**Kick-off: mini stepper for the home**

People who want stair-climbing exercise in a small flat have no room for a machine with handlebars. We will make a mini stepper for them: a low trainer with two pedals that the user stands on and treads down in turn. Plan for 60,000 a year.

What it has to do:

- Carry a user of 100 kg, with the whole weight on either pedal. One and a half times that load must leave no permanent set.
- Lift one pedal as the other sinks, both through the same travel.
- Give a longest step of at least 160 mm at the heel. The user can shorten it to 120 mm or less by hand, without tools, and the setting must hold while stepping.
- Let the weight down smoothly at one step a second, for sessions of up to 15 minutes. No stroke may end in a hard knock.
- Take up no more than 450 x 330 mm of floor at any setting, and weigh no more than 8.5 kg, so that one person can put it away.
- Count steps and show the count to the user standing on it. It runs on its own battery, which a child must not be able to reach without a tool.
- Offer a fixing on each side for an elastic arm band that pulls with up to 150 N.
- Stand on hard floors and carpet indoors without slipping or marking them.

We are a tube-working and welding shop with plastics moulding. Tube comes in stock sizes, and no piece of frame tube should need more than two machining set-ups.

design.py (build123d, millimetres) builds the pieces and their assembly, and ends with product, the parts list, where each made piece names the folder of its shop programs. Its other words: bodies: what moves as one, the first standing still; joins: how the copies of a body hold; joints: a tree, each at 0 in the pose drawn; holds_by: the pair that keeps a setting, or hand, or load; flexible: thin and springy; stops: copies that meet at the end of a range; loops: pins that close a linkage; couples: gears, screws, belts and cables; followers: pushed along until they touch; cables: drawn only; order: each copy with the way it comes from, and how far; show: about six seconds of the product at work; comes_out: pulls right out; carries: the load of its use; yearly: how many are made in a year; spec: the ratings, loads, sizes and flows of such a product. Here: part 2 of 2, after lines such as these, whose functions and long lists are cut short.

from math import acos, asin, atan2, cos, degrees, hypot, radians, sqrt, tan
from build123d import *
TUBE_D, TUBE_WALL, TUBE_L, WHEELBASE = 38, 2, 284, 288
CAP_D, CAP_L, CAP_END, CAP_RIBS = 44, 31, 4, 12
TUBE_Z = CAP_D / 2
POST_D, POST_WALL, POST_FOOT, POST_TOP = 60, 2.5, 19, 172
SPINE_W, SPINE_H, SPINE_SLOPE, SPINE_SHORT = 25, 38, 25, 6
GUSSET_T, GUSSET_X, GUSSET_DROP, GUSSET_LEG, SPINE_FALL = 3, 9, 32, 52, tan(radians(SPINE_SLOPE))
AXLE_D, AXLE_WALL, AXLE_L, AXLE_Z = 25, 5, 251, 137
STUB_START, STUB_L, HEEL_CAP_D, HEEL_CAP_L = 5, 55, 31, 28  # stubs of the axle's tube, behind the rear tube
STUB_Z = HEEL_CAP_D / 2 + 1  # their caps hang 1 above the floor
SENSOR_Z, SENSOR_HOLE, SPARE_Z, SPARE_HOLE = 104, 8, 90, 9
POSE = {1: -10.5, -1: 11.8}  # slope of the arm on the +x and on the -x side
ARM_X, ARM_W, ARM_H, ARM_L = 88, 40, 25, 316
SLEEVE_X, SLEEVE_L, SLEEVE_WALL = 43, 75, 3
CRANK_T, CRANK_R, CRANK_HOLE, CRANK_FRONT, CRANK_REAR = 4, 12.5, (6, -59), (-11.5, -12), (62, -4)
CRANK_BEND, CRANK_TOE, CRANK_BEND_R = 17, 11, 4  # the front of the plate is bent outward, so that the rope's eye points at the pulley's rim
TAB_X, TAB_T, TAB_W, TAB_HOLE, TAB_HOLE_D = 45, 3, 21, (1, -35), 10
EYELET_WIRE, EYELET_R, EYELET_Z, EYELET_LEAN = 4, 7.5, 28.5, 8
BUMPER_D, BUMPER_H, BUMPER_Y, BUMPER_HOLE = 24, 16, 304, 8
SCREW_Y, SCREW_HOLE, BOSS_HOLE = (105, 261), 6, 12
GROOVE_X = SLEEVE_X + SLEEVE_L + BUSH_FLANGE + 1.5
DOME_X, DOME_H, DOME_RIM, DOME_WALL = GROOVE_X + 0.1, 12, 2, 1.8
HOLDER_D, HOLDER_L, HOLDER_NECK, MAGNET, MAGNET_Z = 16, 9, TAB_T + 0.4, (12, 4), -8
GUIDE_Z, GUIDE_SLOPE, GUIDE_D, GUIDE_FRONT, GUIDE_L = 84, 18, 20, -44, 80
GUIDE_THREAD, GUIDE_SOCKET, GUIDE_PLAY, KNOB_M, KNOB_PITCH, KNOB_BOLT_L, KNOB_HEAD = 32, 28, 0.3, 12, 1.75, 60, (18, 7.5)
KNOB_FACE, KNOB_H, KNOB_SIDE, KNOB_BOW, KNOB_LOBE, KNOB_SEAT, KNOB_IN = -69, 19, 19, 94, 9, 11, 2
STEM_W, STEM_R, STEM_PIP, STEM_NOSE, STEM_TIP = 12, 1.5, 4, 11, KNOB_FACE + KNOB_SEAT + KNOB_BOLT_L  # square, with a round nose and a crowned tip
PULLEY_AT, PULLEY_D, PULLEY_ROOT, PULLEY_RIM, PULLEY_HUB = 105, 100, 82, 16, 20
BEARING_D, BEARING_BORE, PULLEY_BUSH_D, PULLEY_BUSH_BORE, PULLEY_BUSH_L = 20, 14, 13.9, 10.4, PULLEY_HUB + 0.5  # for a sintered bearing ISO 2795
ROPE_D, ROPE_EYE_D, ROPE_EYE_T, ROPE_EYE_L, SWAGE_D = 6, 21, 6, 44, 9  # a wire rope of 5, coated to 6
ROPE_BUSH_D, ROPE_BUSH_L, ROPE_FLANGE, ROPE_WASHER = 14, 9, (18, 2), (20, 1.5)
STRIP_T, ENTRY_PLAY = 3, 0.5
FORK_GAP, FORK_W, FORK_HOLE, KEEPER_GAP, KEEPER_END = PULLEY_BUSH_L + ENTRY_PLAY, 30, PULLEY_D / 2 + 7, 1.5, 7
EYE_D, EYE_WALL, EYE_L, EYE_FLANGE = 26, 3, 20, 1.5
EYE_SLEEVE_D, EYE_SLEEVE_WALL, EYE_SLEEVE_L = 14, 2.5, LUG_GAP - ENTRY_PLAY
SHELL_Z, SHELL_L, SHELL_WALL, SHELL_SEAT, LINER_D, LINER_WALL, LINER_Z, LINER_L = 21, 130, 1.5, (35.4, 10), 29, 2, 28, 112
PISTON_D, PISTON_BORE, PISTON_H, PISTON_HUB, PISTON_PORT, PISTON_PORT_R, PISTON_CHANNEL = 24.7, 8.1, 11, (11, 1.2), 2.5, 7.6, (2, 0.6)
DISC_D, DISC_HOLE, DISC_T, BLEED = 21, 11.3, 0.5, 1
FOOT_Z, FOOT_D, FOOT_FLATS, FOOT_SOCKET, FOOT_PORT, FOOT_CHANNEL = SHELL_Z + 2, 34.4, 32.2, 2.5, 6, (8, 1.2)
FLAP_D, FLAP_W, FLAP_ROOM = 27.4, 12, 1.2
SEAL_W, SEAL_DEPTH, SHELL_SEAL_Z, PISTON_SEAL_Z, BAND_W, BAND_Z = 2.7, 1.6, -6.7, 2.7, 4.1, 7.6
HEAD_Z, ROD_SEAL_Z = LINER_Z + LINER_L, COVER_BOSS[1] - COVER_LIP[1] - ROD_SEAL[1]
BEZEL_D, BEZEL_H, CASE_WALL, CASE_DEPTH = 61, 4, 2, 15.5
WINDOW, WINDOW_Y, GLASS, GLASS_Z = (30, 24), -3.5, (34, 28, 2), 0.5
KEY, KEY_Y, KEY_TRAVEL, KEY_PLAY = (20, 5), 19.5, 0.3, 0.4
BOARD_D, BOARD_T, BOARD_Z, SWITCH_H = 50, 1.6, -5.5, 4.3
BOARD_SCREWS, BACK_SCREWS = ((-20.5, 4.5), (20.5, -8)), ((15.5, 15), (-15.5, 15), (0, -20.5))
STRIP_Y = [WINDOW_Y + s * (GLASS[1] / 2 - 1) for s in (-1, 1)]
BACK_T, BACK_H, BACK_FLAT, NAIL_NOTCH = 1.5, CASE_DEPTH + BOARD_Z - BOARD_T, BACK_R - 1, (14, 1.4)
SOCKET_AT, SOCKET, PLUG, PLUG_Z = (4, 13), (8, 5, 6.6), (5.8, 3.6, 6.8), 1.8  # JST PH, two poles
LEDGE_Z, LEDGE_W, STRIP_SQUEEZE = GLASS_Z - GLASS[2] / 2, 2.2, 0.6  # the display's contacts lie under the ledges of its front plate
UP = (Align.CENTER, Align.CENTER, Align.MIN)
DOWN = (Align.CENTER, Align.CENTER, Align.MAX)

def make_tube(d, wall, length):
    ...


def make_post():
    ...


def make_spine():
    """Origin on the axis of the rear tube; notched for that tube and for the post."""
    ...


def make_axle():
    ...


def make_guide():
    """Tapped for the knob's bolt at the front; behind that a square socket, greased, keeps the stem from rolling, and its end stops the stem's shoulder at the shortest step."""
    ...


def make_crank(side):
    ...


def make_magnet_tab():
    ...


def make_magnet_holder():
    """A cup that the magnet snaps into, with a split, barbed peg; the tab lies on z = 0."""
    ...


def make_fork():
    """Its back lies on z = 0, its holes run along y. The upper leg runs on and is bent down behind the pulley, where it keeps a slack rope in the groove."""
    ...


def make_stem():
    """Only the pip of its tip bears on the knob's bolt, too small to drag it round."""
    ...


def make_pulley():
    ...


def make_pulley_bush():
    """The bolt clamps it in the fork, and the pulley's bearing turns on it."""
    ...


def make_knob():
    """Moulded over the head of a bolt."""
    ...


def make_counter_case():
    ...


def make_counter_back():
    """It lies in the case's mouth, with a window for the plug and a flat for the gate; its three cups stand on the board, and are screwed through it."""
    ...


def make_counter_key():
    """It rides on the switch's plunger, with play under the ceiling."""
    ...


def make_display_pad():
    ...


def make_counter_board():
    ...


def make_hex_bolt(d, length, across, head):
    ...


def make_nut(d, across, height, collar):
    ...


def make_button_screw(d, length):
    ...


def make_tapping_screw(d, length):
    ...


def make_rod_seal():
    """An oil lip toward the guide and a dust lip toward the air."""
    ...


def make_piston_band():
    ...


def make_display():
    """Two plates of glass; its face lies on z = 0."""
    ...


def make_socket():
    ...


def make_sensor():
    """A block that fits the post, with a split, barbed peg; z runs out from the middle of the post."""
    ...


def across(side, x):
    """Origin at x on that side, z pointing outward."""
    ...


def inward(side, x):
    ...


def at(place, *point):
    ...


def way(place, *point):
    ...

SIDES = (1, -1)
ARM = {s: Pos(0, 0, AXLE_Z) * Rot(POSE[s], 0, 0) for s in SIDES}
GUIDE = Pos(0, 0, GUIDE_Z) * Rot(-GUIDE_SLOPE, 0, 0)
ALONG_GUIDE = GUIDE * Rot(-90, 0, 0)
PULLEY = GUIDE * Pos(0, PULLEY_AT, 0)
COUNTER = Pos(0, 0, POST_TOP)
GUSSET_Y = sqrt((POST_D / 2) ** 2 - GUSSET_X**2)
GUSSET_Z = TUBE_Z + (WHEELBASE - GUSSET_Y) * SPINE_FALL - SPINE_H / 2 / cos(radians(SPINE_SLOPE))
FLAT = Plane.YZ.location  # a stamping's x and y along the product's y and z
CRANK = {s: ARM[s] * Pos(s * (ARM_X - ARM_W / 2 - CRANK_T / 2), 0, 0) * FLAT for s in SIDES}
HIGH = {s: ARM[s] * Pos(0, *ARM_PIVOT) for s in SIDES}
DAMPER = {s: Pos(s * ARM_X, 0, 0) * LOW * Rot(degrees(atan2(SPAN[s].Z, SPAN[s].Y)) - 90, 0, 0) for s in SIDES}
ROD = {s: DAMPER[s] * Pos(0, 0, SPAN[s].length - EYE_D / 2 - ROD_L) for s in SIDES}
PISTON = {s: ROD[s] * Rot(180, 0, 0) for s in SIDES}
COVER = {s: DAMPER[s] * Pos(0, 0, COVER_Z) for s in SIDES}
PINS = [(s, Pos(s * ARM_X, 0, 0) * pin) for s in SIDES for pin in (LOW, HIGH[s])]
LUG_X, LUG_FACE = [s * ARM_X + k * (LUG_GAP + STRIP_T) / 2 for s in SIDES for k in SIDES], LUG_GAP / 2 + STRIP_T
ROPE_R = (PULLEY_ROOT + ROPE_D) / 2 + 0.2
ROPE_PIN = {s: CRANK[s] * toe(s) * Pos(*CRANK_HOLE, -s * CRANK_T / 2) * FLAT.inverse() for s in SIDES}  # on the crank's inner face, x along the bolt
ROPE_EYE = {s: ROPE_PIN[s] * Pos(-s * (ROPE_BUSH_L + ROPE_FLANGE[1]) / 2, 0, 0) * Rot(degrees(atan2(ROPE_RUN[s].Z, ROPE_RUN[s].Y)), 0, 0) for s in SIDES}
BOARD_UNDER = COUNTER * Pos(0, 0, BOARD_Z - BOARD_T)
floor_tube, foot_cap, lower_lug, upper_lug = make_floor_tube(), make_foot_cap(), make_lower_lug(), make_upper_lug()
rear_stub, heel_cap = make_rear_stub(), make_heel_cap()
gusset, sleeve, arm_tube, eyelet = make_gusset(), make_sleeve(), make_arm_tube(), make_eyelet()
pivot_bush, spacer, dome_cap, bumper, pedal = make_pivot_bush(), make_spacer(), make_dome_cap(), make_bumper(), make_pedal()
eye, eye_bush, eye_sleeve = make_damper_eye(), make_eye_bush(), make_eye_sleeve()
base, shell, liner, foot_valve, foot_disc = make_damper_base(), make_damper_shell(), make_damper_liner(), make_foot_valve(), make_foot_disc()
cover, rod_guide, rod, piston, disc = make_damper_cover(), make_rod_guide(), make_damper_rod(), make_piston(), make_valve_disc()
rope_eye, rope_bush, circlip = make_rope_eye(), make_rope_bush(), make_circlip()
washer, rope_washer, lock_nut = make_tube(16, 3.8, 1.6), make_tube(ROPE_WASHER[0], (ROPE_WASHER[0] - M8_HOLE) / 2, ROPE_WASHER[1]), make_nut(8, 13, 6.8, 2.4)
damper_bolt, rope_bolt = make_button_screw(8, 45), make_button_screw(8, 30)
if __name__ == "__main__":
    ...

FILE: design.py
    pedal_screw, board_screw, back_screw = make_tapping_screw(5.5, 25), make_tapping_screw(2.2, 6.5), make_tapping_screw(2.2, 9.5)
    axle_washer, zebra = make_tube(35, 4.95, 1), Box(GLASS[0], 2, LEDGE_Z - BOARD_Z + STRIP_SQUEEZE, align=UP)
    shell_seal, rod_seal, piston_seal, piston_band = Torus(17, 1), make_rod_seal(), Torus(11.5, 1), make_piston_band()

    assembly = Compound(children=[
        *[Pos(0, y, TUBE_Z) * across(1, -TUBE_L / 2) * floor_tube for y in (0, WHEELBASE)],  # Floor tube
        Pos(0, 0, 0) * make_post(),  # Post-1
        Pos(0, WHEELBASE, TUBE_Z) * Rot(-SPINE_SLOPE, 0, 0) * make_spine(),  # Spine-1
        *[Pos(x, GUSSET_Y, GUSSET_Z) * FLAT * gusset for x in (GUSSET_X, -GUSSET_X - GUSSET_T)],  # Gusset
        Pos(0, 0, AXLE_Z) * across(1, 0) * make_axle(),  # Axle-1
        ALONG_GUIDE * Pos(0, 0, GUIDE_FRONT) * make_guide(),  # Guide-1
        *[Pos(x, 0, TUBE_Z) * FLAT * lower_lug for x in LUG_X],  # Lower lug
        *[Pos(0, y, TUBE_Z) * across(s, TUBE_L / 2 + CAP_END - CAP_L) * Rot(0, 0, 180 * (s < 0)) * foot_cap for s in SIDES for y in (0, WHEELBASE)],  # Foot cap
        *[Pos(s * ARM_X, WHEELBASE, STUB_Z) * Rot(-90, 0, 0) * rear_stub for s in SIDES],  # Rear stub
        *[Pos(s * ARM_X, WHEELBASE, STUB_Z) * Rot(-90, 0, 0) * Pos(0, 0, STUB_L + CAP_END - HEEL_CAP_L) * heel_cap for s in SIDES],  # Heel cap
        Pos(0, 0, SENSOR_Z) * across(1, 0) * make_sensor(),  # Reed sensor-1
        *[Pos(0, 0, AXLE_Z) * across(s, 0) * spacer for s in SIDES],  # Spacer
        *[Pos(0, 0, AXLE_Z) * across(s, GROOVE_X - 1) * axle_washer for s in SIDES],  # Axle washer
        *[Pos(0, 0, AXLE_Z) * across(s, GROOVE_X + 0.05) * circlip for s in SIDES],  # Circlip
        *[Pos(0, 0, AXLE_Z) * across(s, DOME_X) * dome_cap for s in SIDES],  # Dome cap
        *[ARM[s] * across(s, SLEEVE_X) * sleeve for s in SIDES],  # Sleeve
        *[ARM[s] * Pos(s * ARM_X, 0, 0) * arm_tube for s in SIDES],  # Arm tube
        CRANK[1] * make_crank(1),  # Near crank-1
        CRANK[-1] * make_crank(-1),  # Far crank-1
        *[ARM[s] * Rot(EYELET_LEAN, 0, 0) * Pos(s * (SLEEVE_X + SLEEVE_L / 2), 0, 0) * FLAT * eyelet for s in SIDES],  # Eyelet
        *[HIGH[1 if x > 0 else -1] * Pos(x, 0, 0) * FLAT * upper_lug for x in LUG_X],  # Upper lug
        ARM[1] * Pos(TAB_X, 0, 0) * FLAT * make_magnet_tab(),  # Magnet tab-1
        ARM[1] * Pos(TAB_X, *TAB_HOLE) * FLAT * make_magnet_holder(),  # Magnet holder-1
        ARM[1] * Pos(TAB_X + MAGNET_Z, *TAB_HOLE) * FLAT * Cylinder(MAGNET[0] / 2, MAGNET[1], align=UP),  # Magnet-1
        *[ARM[s] * end * pivot_bush for s in SIDES for end in (across(s, SLEEVE_X), inward(s, SLEEVE_X + SLEEVE_L))],  # Pivot bush
        *[ARM[s] * Pos(s * ARM_X, BUMPER_Y, -ARM_H / 2) * Rot(180, 0, 0) * bumper for s in SIDES],  # Bumper
        *[ARM[s] * Pos(s * ARM_X, 0, 0) * pedal for s in SIDES],  # Pedal
        *[ARM[s] * Pos(s * ARM_X, y, -ARM_H / 2) * Rot(180, 0, 0) * pedal_screw for s in SIDES for y in SCREW_Y],  # Pedal screw
        *[ROPE_PIN[s] * across(s, CRANK_T) * rope_bolt for s in SIDES],  # Rope bolt
        *[ROPE_PIN[s] * inward(s, 0) * rope_bush for s in SIDES],  # Rope bush
        *[ROPE_EYE[s] * rope_eye for s in SIDES],  # Rope eye
        *[ROPE_PIN[s] * inward(s, -ROPE_BUSH_L) * rope_washer for s in SIDES],  # Rope washer
        *[ROPE_PIN[s] * inward(s, -ROPE_BUSH_L - ROPE_WASHER[1]) * lock_nut for s in SIDES],  # Rope nut
        ALONG_GUIDE * Pos(0, 0, KNOB_FACE) * Rot(0, 0, 4) * make_knob(),  # Knob-1
        ALONG_GUIDE * Pos(0, 0, KNOB_FACE + KNOB_SEAT) * Rot(0, 0, 4) * Rot(180, 0, 0) * make_hex_bolt(KNOB_M, KNOB_BOLT_L, *KNOB_HEAD),  # Knob bolt-1
        ALONG_GUIDE * Pos(0, 0, STEM_TIP) * make_stem(),  # Stem-1
        ALONG_GUIDE * Pos(0, 0, PULLEY_AT - FORK_HOLE) * make_fork(),  # Fork-1
        PULLEY * make_pulley(),  # Pulley-1
        PULLEY * Pos(0, 0, -PULLEY_HUB / 2) * make_tube(BEARING_D, (BEARING_D - BEARING_BORE) / 2, PULLEY_HUB),  # Pulley bearing-1
        PULLEY * Pos(0, 0, -PULLEY_BUSH_L / 2) * make_pulley_bush(),  # Pulley bush-1
        PULLEY * Pos(0, 0, FORK_GAP / 2 + STRIP_T) * make_button_screw(10, 40),  # Pulley bolt-1
        PULLEY * Rot(180, 0, 0) * Pos(0, 0, FORK_GAP / 2 + STRIP_T) * make_nut(10, 16, 8.4, 3),  # Pulley nut-1
        *[pin * across(1, -EYE_L / 2) * eye for s, pin in PINS],  # Damper eye
        *[pin * inward(end, EYE_L / 2) * eye_bush for s, pin in PINS for end in SIDES],  # Eye bush
        *[pin * across(1, -EYE_SLEEVE_L / 2) * eye_sleeve for s, pin in PINS],  # Eye sleeve
        *[pin * across(s, LUG_FACE) * damper_bolt for s, pin in PINS],  # Damper bolt
        *[pin * across(-s, LUG_FACE) * washer for s, pin in PINS],  # Damper washer
        *[pin * across(-s, LUG_FACE + 1.6) * lock_nut for s, pin in PINS],  # Damper nut
        *[DAMPER[s] * base for s in SIDES],  # Damper base
        *[DAMPER[s] * Pos(0, 0, SHELL_Z) * shell for s in SIDES],  # Damper shell
        *[DAMPER[s] * Pos(0, 0, LINER_Z) * liner for s in SIDES],  # Damper liner
        *[DAMPER[s] * Pos(0, 0, FOOT_Z) * foot_valve for s in SIDES],  # Foot valve
        *[DAMPER[s] * Pos(0, 0, LINER_Z - FLAP_ROOM) * foot_disc for s in SIDES],  # Foot disc
        *[DAMPER[s] * Pos(0, 0, HEAD_Z) * rod_guide for s in SIDES],  # Rod guide
        *[COVER[s] * cover for s in SIDES],  # Damper cover
        *[COVER[s] * Pos(0, 0, SHELL_SEAL_Z) * shell_seal for s in SIDES],  # Shell seal
        *[COVER[s] * Pos(0, 0, ROD_SEAL_Z) * rod_seal for s in SIDES],  # Rod seal
        *[ROD[s] * rod for s in SIDES],  # Damper rod

        *[PISTON[s] * piston for s in SIDES],  # Piston
        *[PISTON[s] * Pos(0, 0, PISTON_SEAL_Z) * piston_seal for s in SIDES],  # Piston seal
        *[PISTON[s] * Pos(0, 0, BAND_Z - 2) * piston_band for s in SIDES],  # Piston band
        *[PISTON[s] * Pos(0, 0, PISTON_H) * disc for s in SIDES],  # Valve disc
        *[PISTON[s] * Pos(0, 0, PISTON_H + PISTON_HUB[1]) * lock_nut for s in SIDES],  # Piston nut
        COUNTER * make_counter_case(),  # Counter case-1
        COUNTER * Pos(0, 0, -CASE_DEPTH) * make_counter_back(),  # Counter back-1
        COUNTER * Pos(0, KEY_Y, 0) * make_counter_key(),  # Counter key-1
        COUNTER * Pos(0, WINDOW_Y, GLASS_Z) * make_display(),  # Display-1
        *[COUNTER * Pos(0, y, BOARD_Z) * zebra for y in STRIP_Y],  # Contact strip
        COUNTER * Pos(0, WINDOW_Y, (GLASS_Z - GLASS[2] + BOARD_Z) / 2) * make_display_pad(),  # Display pad-1
        BOARD_UNDER * make_counter_board(),  # Counter board-1
        COUNTER * Pos(0, KEY_Y, BOARD_Z) * Box(6, 6, 3.4, align=UP),  # Key switch-1
        COUNTER * Pos(0, KEY_Y, BOARD_Z + 3.4) * Cylinder(1.75, SWITCH_H - 3.4, align=UP),  # Switch plunger-1
        BOARD_UNDER * Pos(SOCKET_AT) * make_socket(),  # Sensor socket-1
        BOARD_UNDER * Pos(*SOCKET_AT, -PLUG_Z) * Box(*PLUG, align=DOWN),  # Sensor plug-1
        *[BOARD_UNDER * Pos(x, y) * Rot(180, 0, 0) * board_screw for x, y in BOARD_SCREWS],  # Board screw
        *[BOARD_UNDER * Pos(x, y, -BACK_T) * Rot(180, 0, 0) * back_screw for x, y in BACK_SCREWS],  # Back screw
    ])

GREY, BLACK = "#bdbdb8 paint", "#1d1d1f plastic"


def made(material, finish, *names, **more):
    return {n: {"folder": n.lower().replace(" ", "_"), "material": material, "finish": finish, **more} for n in names}


def copies(n, *names):
    return [f"{name}-{n}" for name in names]


def put(*names, come=None, travel=0):
    return {"put": list(names), **({"from": list(come), "travel": travel} if come else {})}


# Travel: an arm sinks until its bumper meets the rear tube, and the rope lifts the other as far
REACH = hypot(WHEELBASE, AXLE_Z - TUBE_Z)
LOWEST = degrees(asin((ARM_H / 2 + BUMPER_H + TUBE_D / 2) / REACH) - atan2(AXLE_Z - TUBE_Z, WHEELBASE))
DOWN_BY, UP_BY = round(LOWEST - POSE[1], 2), round(POSE[-1] - LOWEST, 2)
ROPE_LEVER = -Vector(CRANK_HOLE).rotate(Axis.Z, GUIDE_SLOPE).Y  # with the arm level

X, Z, BACK, NORMAL = (1, 0, 0), (0, 0, 1), way(GUIDE, 0, 1, 0), way(GUIDE, 0, 0, 1)
bodies, joins, joints, loops, arms, rope_ends, dampers = {"frame": []}, [], [], [], [], [], []

for n, s in enumerate(SIDES, 1):
    side, a, b = ("near", "far")[n - 1], 2 * n - 1, 2 * n  # a: lower or inner copy, b: upper or outer
    out, inner, top, under, axis = (s, 0, 0), (-s, 0, 0), way(ARM[s], 0, 0, 1), way(ARM[s], 0, 0, -1), way(DAMPER[s], 0, 0, 1)
    foot = [-v for v in axis]
    eye_bushes = {k: [f"Eye bush-{2 * k - 1}", f"Eye bush-{2 * k}"] for k in (a, b)}
    tab = copies(1, "Magnet tab", "Magnet holder", "Magnet") if s > 0 else []
    crank, pin = f"{side.title()} crank-1", way(ROPE_PIN[s], s, 0, 0)
    bodies[f"{side} arm"] = [crank, *copies(n, "Sleeve", "Arm tube", "Eyelet", "Bumper", "Pedal", "Rope bolt", "Rope bush", "Rope washer", "Rope nut"),
                             *copies(a, "Upper lug", "Pivot bush", "Pedal screw"), *copies(b, "Upper lug", "Pivot bush", "Pedal screw", "Eye sleeve", "Damper bolt", "Damper washer", "Damper nut"), *tab]
    bodies[f"{side} damper"] = [*copies(n, "Damper base", "Damper shell", "Damper liner", "Foot valve", "Rod guide", "Damper cover", "Shell seal", "Rod seal"), f"Damper eye-{a}", *eye_bushes[a]]
    bodies[f"{side} rod"] = [*copies(n, "Damper rod", "Piston", "Piston seal", "Piston band", "Piston nut"), f"Damper eye-{b}", *eye_bushes[b]]
    bodies[f"{side} valve"], bodies[f"{side} foot disc"], bodies[f"{side} rope end"] = [f"Valve disc-{n}"], [f"Foot disc-{n}"], [f"Rope eye-{n}"]
    joins += [  # all welds are MIG, but the damper's, which are projection and laser welds; the plastic bushes and the dome cap hold by crush ribs
        *[[*copies(n, p, q), "weld"] for p, q in (("Arm tube", "Sleeve"), ("Eyelet", "Sleeve"), ("Damper shell", "Damper base"))], *[[crank, c, "weld"] for c in copies(n, "Sleeve", "Arm tube")],
        *[[f"{lug}-{k}", tube, "weld"] for k in (a, b) for lug, tube in (("Lower lug", "Floor tube-1"), ("Upper lug", f"Arm tube-{n}"))],
        [f"Damper eye-{a}", f"Damper base-{n}", "weld"], [f"Damper eye-{b}", f"Damper rod-{n}", "weld"],
        [*copies(n, "Foot valve", "Damper liner"), "press"], [*copies(n, "Rod guide", "Damper cover"), "press"], [*copies(n, "Damper cover", "Damper shell"), "crimp"],
        *[[bush, f"Damper eye-{k}", "press"] for k in (a, b) for bush in eye_bushes[k]], *[[f"Pivot bush-{k}", f"Sleeve-{n}", "press"] for k in (a, b)],
        [f"Foot cap-{a}", "Floor tube-1", "press"], [f"Foot cap-{b}", "Floor tube-2", "press"], [f"Dome cap-{n}", "Axle-1", "press"],
        [f"Rear stub-{n}", "Floor tube-2", "weld"], [*copies(n, "Heel cap", "Rear stub"), "press"],
        [f"Circlip-{n}", "Axle-1", "snap"], [*copies(n, "Bumper", "Arm tube"), "snap"]]
    joints += [
        {"name": f"{side} pedal", "type": "hinge", "on": "frame", "moves": f"{side} arm", "at": [s * ARM_X, 0, AXLE_Z], "axis": X,
         "range": [DOWN_BY, UP_BY] if s > 0 else [-UP_BY, -DOWN_BY], "holds_by": "load"},  # the knob, screwed fully in, lifts the upper pedal 6 degrees more
        {"name": f"{side} swing", "type": "hinge", "on": "frame", "moves": f"{side} damper", "at": at(DAMPER[s], 0, 0, 0), "axis": X},
        {"name": f"{side} stroke", "type": "slide", "on": f"{side} damper", "moves": f"{side} rod", "at": at(COVER[s], 0, 0, 0), "axis": axis},
        {"name": f"{side} disc", "type": "slide", "on": f"{side} rod", "moves": f"{side} valve", "at": at(PISTON[s], 0, 0, PISTON_H), "axis": foot,
         "range": [0, PISTON_HUB[1] - DISC_T], "holds_by": "load"},
        {"name": f"{side} refill", "type": "slide", "on": f"{side} damper", "moves": f"{side} foot disc", "at": at(DAMPER[s], 0, 0, LINER_Z), "axis": axis,
         "range": [0, FLAP_ROOM - DISC_T], "holds_by": "load"},
        {"name": f"{side} swivel", "type": "hinge", "on": f"{side} arm", "moves": f"{side} rope end", "at": at(ROPE_EYE[s], 0, 0, 0), "axis": way(ROPE_PIN[s], 1, 0, 0)}]
    loops += [{"between": [f"{side} rod", f"{side} arm"], "at": at(HIGH[s], s * ARM_X, 0, 0), "axis": X}]
    arms += [
        {"group": f"{side} arm", "steps": [
            put(f"Sleeve-{n}"), put(f"Arm tube-{n}", come=way(ARM[s], 0, 1, 0), travel=20), put(crank, come=under, travel=20), put(f"Upper lug-{a}", f"Upper lug-{b}", come=under, travel=20),
            put(f"Eyelet-{n}", come=top, travel=20), *[put(c, come=under, travel=20) for c in tab[:1]],
            put(f"Pivot bush-{a}", come=inner, travel=30), put(f"Pivot bush-{b}", come=out, travel=30), put(f"Bumper-{n}", come=under, travel=15),
            *[put(c, come=inner, travel=20) for c in tab[1:]],
            put(f"Pedal-{n}", come=top, travel=40), put(f"Pedal screw-{a}", f"Pedal screw-{b}", come=under, travel=27)]},
        put(f"Spacer-{n}", come=out, travel=110), put(f"@{side} arm", come=out, travel=110),
        *[put(c, come=out, travel=20) for c in copies(n, "Axle washer", "Circlip", "Dome cap")]]
    rope_ends += [
        *[put(c, come=[-v for v in pin], travel=10) for c in copies(n, "Rope bush", "Rope eye", "Rope washer")],
        put(f"Rope bolt-{n}", come=pin, travel=35), put(f"Rope nut-{n}", come=[-v for v in pin], travel=16)]
    dampers += [
        {"group": f"{side} rod", "steps": [
            put(f"Damper rod-{n}"), put(f"Damper eye-{b}", come=axis, travel=10),
            {"group": f"{side} cover", "steps": [put(f"Damper cover-{n}"), *[put(c, come=foot, travel=20) for c in copies(n, "Rod seal", "Rod guide", "Shell seal")]]},
            put(f"@{side} cover", come=foot, travel=130), put(f"Piston-{n}", come=foot, travel=30),
            *[put(c, come=foot, travel=30) for c in copies(n, "Piston seal", "Piston band", "Valve disc", "Piston nut")]]},
        {"group": f"{side} damper", "steps": [
            put(f"Damper base-{n}"), put(f"Damper eye-{a}", come=foot, travel=10), put(f"Damper shell-{n}", come=axis, travel=10),
            {"group": f"{side} liner", "steps": [put(f"Foot valve-{n}"), *[put(c, come=axis, travel=10) for c in copies(n, "Foot disc", "Damper liner")]]},
            put(f"@{side} liner", come=axis, travel=135), put(f"@{side} rod", come=axis, travel=135), put(eye_bushes[a][0], eye_bushes[b][0], come=X, travel=15), put(eye_bushes[a][1], eye_bushes[b][1], come=(-1, 0, 0), travel=15),
            put(f"Eye sleeve-{a}", f"Eye sleeve-{b}", come=X, travel=25)]},
        put(f"@{side} damper", come=way(ARM[s], 0, 0.6, -0.8), travel=60), put(f"Damper bolt-{a}", f"Damper bolt-{b}", come=out, travel=50),
        *[put(f"{p}-{a}", f"{p}-{b}", come=inner, travel=18) for p in ("Damper washer", "Damper nut")]]

product = {
    "name": "Mini stepper",
    "yearly": 60000,
    "pieces": {
        **made("mild steel S235", GREY, "Floor tube", "Lower lug", "Sleeve", "Arm tube", "Near crank", "Far crank", "Eyelet", "Upper lug", "Magnet tab"),
        **made("structural steel S355", GREY, "Post", "Spine", "Gusset", "Rear stub", "Axle", "Fork"),
        **made("mild steel S235", "#141414 paint", "Damper eye", "Damper cover"),
        **made("mild steel S235", "#141414 paint", "Damper shell", set=True),
        **made("cold-heading steel C10C", "#141414 paint", "Damper base"),
        **made("cold-heading steel C10C", GREY, "Guide", "Stem"),
        **made("mild steel S235", "steel", "Damper liner", "Pulley bush"),
        **made("mild steel S235", "zinc steel", "Eye sleeve"),
        **made("structural steel S355", "chrome", "Damper rod"),
        **made("sintered steel", "steel", "Piston", "Foot valve", "Rope bush"),
        **made("sintered bronze", "bronze", "Rod guide"),
        **made("spring steel", "steel", "Valve disc", "Foot disc"),
        **made("PP", BLACK, "Spacer", "Dome cap", "Magnet holder", "Knob"),
        **made("acetal (POM)", BLACK, "Pivot bush"),
        **made("nylon PA46", BLACK, "Eye bush"),
        **made("TPE", BLACK, "Foot cap", "Heel cap"),
        **made("PA6-GF30", BLACK, "Pulley"),
        **made("ABS", "#2b2b2c plastic", "Pedal", "Counter case", "Counter back"),
        **made("ABS", "#e0453a plastic", "Counter key"),
        **made("rubber NR", "black rubber", "Bumper"),
        **made("foam", "grey rubber", "Display pad"),
        **made("FR4", "green", "Counter board"),
        "Damper bolt": {"bought": "ISO7380 M8x45", "finish": "zinc steel"}, "Rope bolt": {"bought": "ISO7380 M8x30", "finish": "zinc steel"}, "Pulley bolt": {"bought": "ISO7380 M10x40", "finish": "zinc steel"},
        "Damper nut": {"bought": "ISO7040 M8"}, "Rope nut": {"bought": "ISO7040 M8"}, "Pulley nut": {"bought": "ISO7040 M10"}, "Piston nut": {"bought": "ISO7040 M8"},
        "Damper washer": {"bought": "ISO7089 M8"}, "Rope washer": {"bought": "washer 8.4 x 20 x 1.5", "material": "mild steel S235", "finish": "blackened steel"},
        "Knob bolt": {"bought": "ISO4017 M12x60"}, "Pedal screw": {"bought": "TAPPING 5.5x25"}, "Board screw": {"bought": "TAPPING 2.2x6.5"}, "Back screw": {"bought": "TAPPING 2.2x9.5"},
        "Shell seal": {"bought": "ORING 32x2", "material": "rubber FKM"}, "Piston seal": {"bought": "ORING 21x2", "material": "rubber FKM"},
        "Rod seal": {"bought": "rod seal 12 x 18 x 7 with dust lip", "material": "rubber FKM", "finish": "black rubber"},
        "Piston band": {"bought": "split piston guide ring 25 x 4 x 1.55", "material": "PTFE", "finish": "#8a6a3c plastic", "flexible": True},
        "Pulley bearing": {"bought": "oil-filled plain bearing ISO 2795 14 x 20 x 20", "material": "sintered bronze", "finish": "bronze"},
        "Magnet": {"bought": "MAGNET 12x4", "material": "ferrite"},
        "Axle washer": {"bought": "shim washer DIN 988 25 x 35 x 1", "material": "mild steel S235", "finish": "zinc steel"},
        "Circlip": {"bought": "circlip DIN 471 25 x 1.2", "material": "spring steel", "finish": "blackened steel", "flexible": True},
        "Rope eye": {"bought": "swaged eye terminal for 5 mm wire rope 7 x 19, proof load 6 kN", "material": "mild steel S235", "finish": "zinc steel"},
        "Reed sensor": {"bought": "reed sensor 10 W, normally open, with push-in peg and two leads", "material": "ABS", "finish": BLACK, "grams": 4},
        "Sensor socket": {"bought": "socket JST B2B-PH-SM4-TB", "material": "PA6", "finish": "white plastic", "grams": 0.3},
        "Sensor plug": {"bought": "plug JST PHR-2", "material": "PA6", "finish": "white plastic", "grams": 0.2},
        "Display": {"bought": "segment LCD glass 34 x 28, 3 V", "material": "glass", "finish": "#5c6150 plastic", "grams": 5},
        "Contact strip": {"bought": "elastomer connector 34 x 5.6 x 2", "material": "silicone", "finish": "grey rubber"},
        "Key switch": {"bought": "tact switch 6 x 6 x 4.3, 50 mA", "material": "PA6", "finish": BLACK, "grams": 0.3},
        "Switch plunger": {"bought": "tact switch 6 x 6 x 4.3, 50 mA", "material": "PA6", "finish": BLACK, "grams": 0.05},
    },
    "bodies": {**bodies, "knob": copies(1, "Knob", "Knob bolt"), "fork": copies(1, "Fork", "Stem", "Pulley bush", "Pulley bolt", "Pulley nut"),
               "pulley": copies(1, "Pulley", "Pulley bearing"), "key": copies(1, "Counter key", "Switch plunger")},  # the key only rests on the plunger
    "joins": [*joins, *[[c, "Post-1", "weld"] for c in copies(1, "Floor tube", "Axle", "Guide", "Spine")], ["Spine-1", "Floor tube-2", "weld"],
              *[[f"Gusset-{k}", c, "weld"] for k in (1, 2) for c in copies(1, "Post", "Spine")],
              ["Magnet tab-1", "Sleeve-1", "weld"], ["Stem-1", "Fork-1", "weld"], ["Knob-1", "Knob bolt-1", "overmould"],
              ["Magnet holder-1", "Magnet tab-1", "snap"], ["Magnet-1", "Magnet holder-1", "snap"], ["Reed sensor-1", "Post-1", "snap"],
              ["Pulley bearing-1", "Pulley-1", "press"], ["Counter case-1", "Post-1", "press"], ["Sensor plug-1", "Sensor socket-1", "press"],
              *[[c, "Counter board-1", "solder"] for c in copies(1, "Key switch", "Sensor socket")]],
    "joints": [*joints,
               {"name": "step height", "type": "screw", "on": "frame", "moves": "knob", "at": at(GUIDE, 0, GUIDE_FRONT, 0), "axis": BACK, "pitch": KNOB_PITCH,
                "range": [round((GUIDE_FRONT - STEM_TIP) / KNOB_PITCH * 360), round(KNOB_IN / KNOB_PITCH * 360)], "comes_out": True},
               {"name": "fork", "type": "slide", "on": "frame", "moves": "fork", "at": at(GUIDE, 0, 20, 0), "axis": BACK,
                "range": [GUIDE_FRONT + GUIDE_L - GUIDE_SOCKET - STEM_TIP - STEM_NOSE, KNOB_IN], "holds_by": "load"},
               {"name": "pulley", "type": "hinge", "on": "fork", "moves": "pulley", "at": at(PULLEY, 0, 0, 0), "axis": NORMAL},
               {"name": "key", "type": "slide", "on": "frame", "moves": "key", "at": at(COUNTER, 0, KEY_Y, 0), "axis": Z, "range": [-KEY_TRAVEL, 0]}],
    "stops": [{"joint": "near pedal", "at": DOWN_BY, "between": ["Bumper-1", "Floor tube-2"]}, {"joint": "near pedal", "at": UP_BY, "between": ["Bumper-2", "Floor tube-2"]}],
    "loops": loops,
    # The ratios are means over the stroke; the rope's eyes carry no torque, and only line up with it; the fork, which lifts both pedals
    # as it moves back, is not coupled to them
    "couples": [{"follows": "far pedal", "drive": "near pedal", "ratio": -1, "cable": True},
                {"follows": "pulley", "drive": "near pedal", "ratio": round(ROPE_LEVER / ROPE_R, 2), "cable": True},
                {"follows": "near swivel", "drive": "near pedal", "ratio": -1.3, "cable": True},
                {"follows": "far swivel", "drive": "near pedal", "ratio": 1.3, "cable": True}],
    "followers": [{"joint": "fork", "between": ["Stem-1", "Knob bolt-1"], "toward": -1}],
    "cables": [
        {"d": ROPE_D, "finish": "zinc steel", "through": [  # the wire rope, half a turn round the pulley; its ends, swaged in the eyes, are led on to the arms
            *[[body, at(ROPE_EYE[1], 0, y, 0), way(ROPE_EYE[1], 0, 1, 0)] for body, y in (("near arm", 12), ("near rope end", ROPE_EYE_L))],
            *[["pulley" if t == 90 else "fork", at(PULLEY * Rot(0, 0, t), ROPE_R, 0, 0), way(PULLEY * Rot(0, 0, t), 0, 1, 0)] for t in (CRANK_TOE, 50, 90, 130, 180 - CRANK_TOE)],
            *[[body, at(ROPE_EYE[-1], 0, y, 0), way(ROPE_EYE[-1], 0, -1, 0)] for body, y in (("far rope end", ROPE_EYE_L), ("far arm", 12))]]},
        *[{"d": 1.2, "finish": "black rubber", "through": [  # the sensor's leads, with a loop of slack under the axle
            ["frame", [POST_D / 2 + 1, k * 0.9, SENSOR_Z], [-1, 0, 0]], ["frame", [POST_D / 2 - 9, k * 0.9, SENSOR_Z], [-1, 0, 0]],
            *[["frame", at(Rot(0, 0, -t), 21, 0, SENSOR_Z + 4 + t / 24 + k), way(Rot(0, 0, -t), 0, -1, 0)] for t in (90, 180, 240)], ["frame", [SOCKET_AT[0] + k, 19, AXLE_Z], Z],
            ["frame", at(BOARD_UNDER * Pos(SOCKET_AT), k, 0, -PLUG_Z - PLUG[2]), Z]]} for k in SIDES]],
    # Left out of the steps: each weldment is coated before anything is fitted to it, the rope comes with its eyes and is laid through the fork
    # before the pulley goes in, the oil is poured before the rod, and the sensor's plug is drawn up through the post
    "order": [
        put("Post-1"), put("Floor tube-1", come=(0, 0, -1), travel=30), put("Axle-1", come=X, travel=170), put("Guide-1", come=BACK, travel=80),
        put("Spine-1", come=(0, 1, 0), travel=20), put("Gusset-1", come=X, travel=20), put("Gusset-2", come=(-1, 0, 0), travel=20),
        put("Floor tube-2", come=way(Rot(-SPINE_SLOPE, 0, 0), 0, 1, 0), travel=30),
        put(*[f"Lower lug-{k}" for k in (1, 2, 3, 4)], come=(0, 1, 0), travel=20),
        put("Rear stub-1", "Rear stub-2", come=(0, 1, 0), travel=20), put("Heel cap-1", "Heel cap-2", come=(0, 1, 0), travel=35),
        put("Foot cap-1", "Foot cap-2", come=X, travel=35), put("Foot cap-3", "Foot cap-4", come=(-1, 0, 0), travel=35), put("Reed sensor-1", come=X, travel=15),
        *arms,
        {"group": "adjuster", "steps": [
            put("Fork-1"), put("Stem-1", come=[-v for v in BACK], travel=10),
            {"group": "pulley", "steps": [put("Pulley-1"), *[put(c, come=NORMAL, travel=25) for c in copies(1, "Pulley bearing", "Pulley bush")]]}, put("@pulley", come=X, travel=70),
            put("Pulley bolt-1", come=NORMAL, travel=45), put("Pulley nut-1", come=[-v for v in NORMAL], travel=20)]},
        put("@adjuster", come=BACK, travel=38),
        *rope_ends,  # the eyes hang free until the stem is home in its guide; one pedal is lifted to slacken the rope for the second
        {"group": "knob", "steps": [put("Knob bolt-1"), put("Knob-1", come=[-v for v in BACK], travel=20)]}, put("@knob", come=[-v for v in BACK], travel=50),
        *dampers,
        {"group": "counter", "steps": [
            put("Counter case-1"), put("Display-1", "Counter key-1", come=(0, 0, -1), travel=25), put("Contact strip-1", "Contact strip-2", come=(0, 0, -1), travel=20),
            put("Display pad-1", come=(0, 0, -1), travel=20),
            {"group": "board", "steps": [put("Counter board-1"), put("Key switch-1", "Switch plunger-1", come=Z, travel=10), put("Sensor socket-1", come=(0, 0, -1), travel=10)]}, put("@board", come=(0, 0, -1), travel=20),
            put("Board screw-1", "Board screw-2", come=(0, 0, -1), travel=15), put("Counter back-1", come=(0, 0, -1), travel=10),
            put("Back screw-1", "Back screw-2", "Back screw-3", come=(0, 0, -1), travel=20), put("Sensor plug-1", come=(0, 0, -1), travel=10)]},
        put("@counter", come=Z, travel=25)],
    "show": [{"move": {"step height": -360}, "seconds": 0.6}, {"move": {"step height": 0, "key": -KEY_TRAVEL}, "seconds": 0.6},
             *[{"move": {"near pedal": angle, "key": 0}, "seconds": 1.2} for angle in (UP_BY, DOWN_BY, UP_BY, 0)]],
    "spec": {"size": [420, 290, 225], "grams": 7500, "volts": 3,
             "work": [{"drive": "near pedal", "by": "foot", "out": "near stroke", "travel": 60, "newtons": 700}],
             "loads": [{"on": "Eyelet-1", "newtons": 150, "way": [0, 0.3, 1]}, {"in": "Damper liner-1", "bar": 30}]},
    "carries": [{"on": ["Pedal-1", "Pedal-2"], "newtons": 1000}],
}
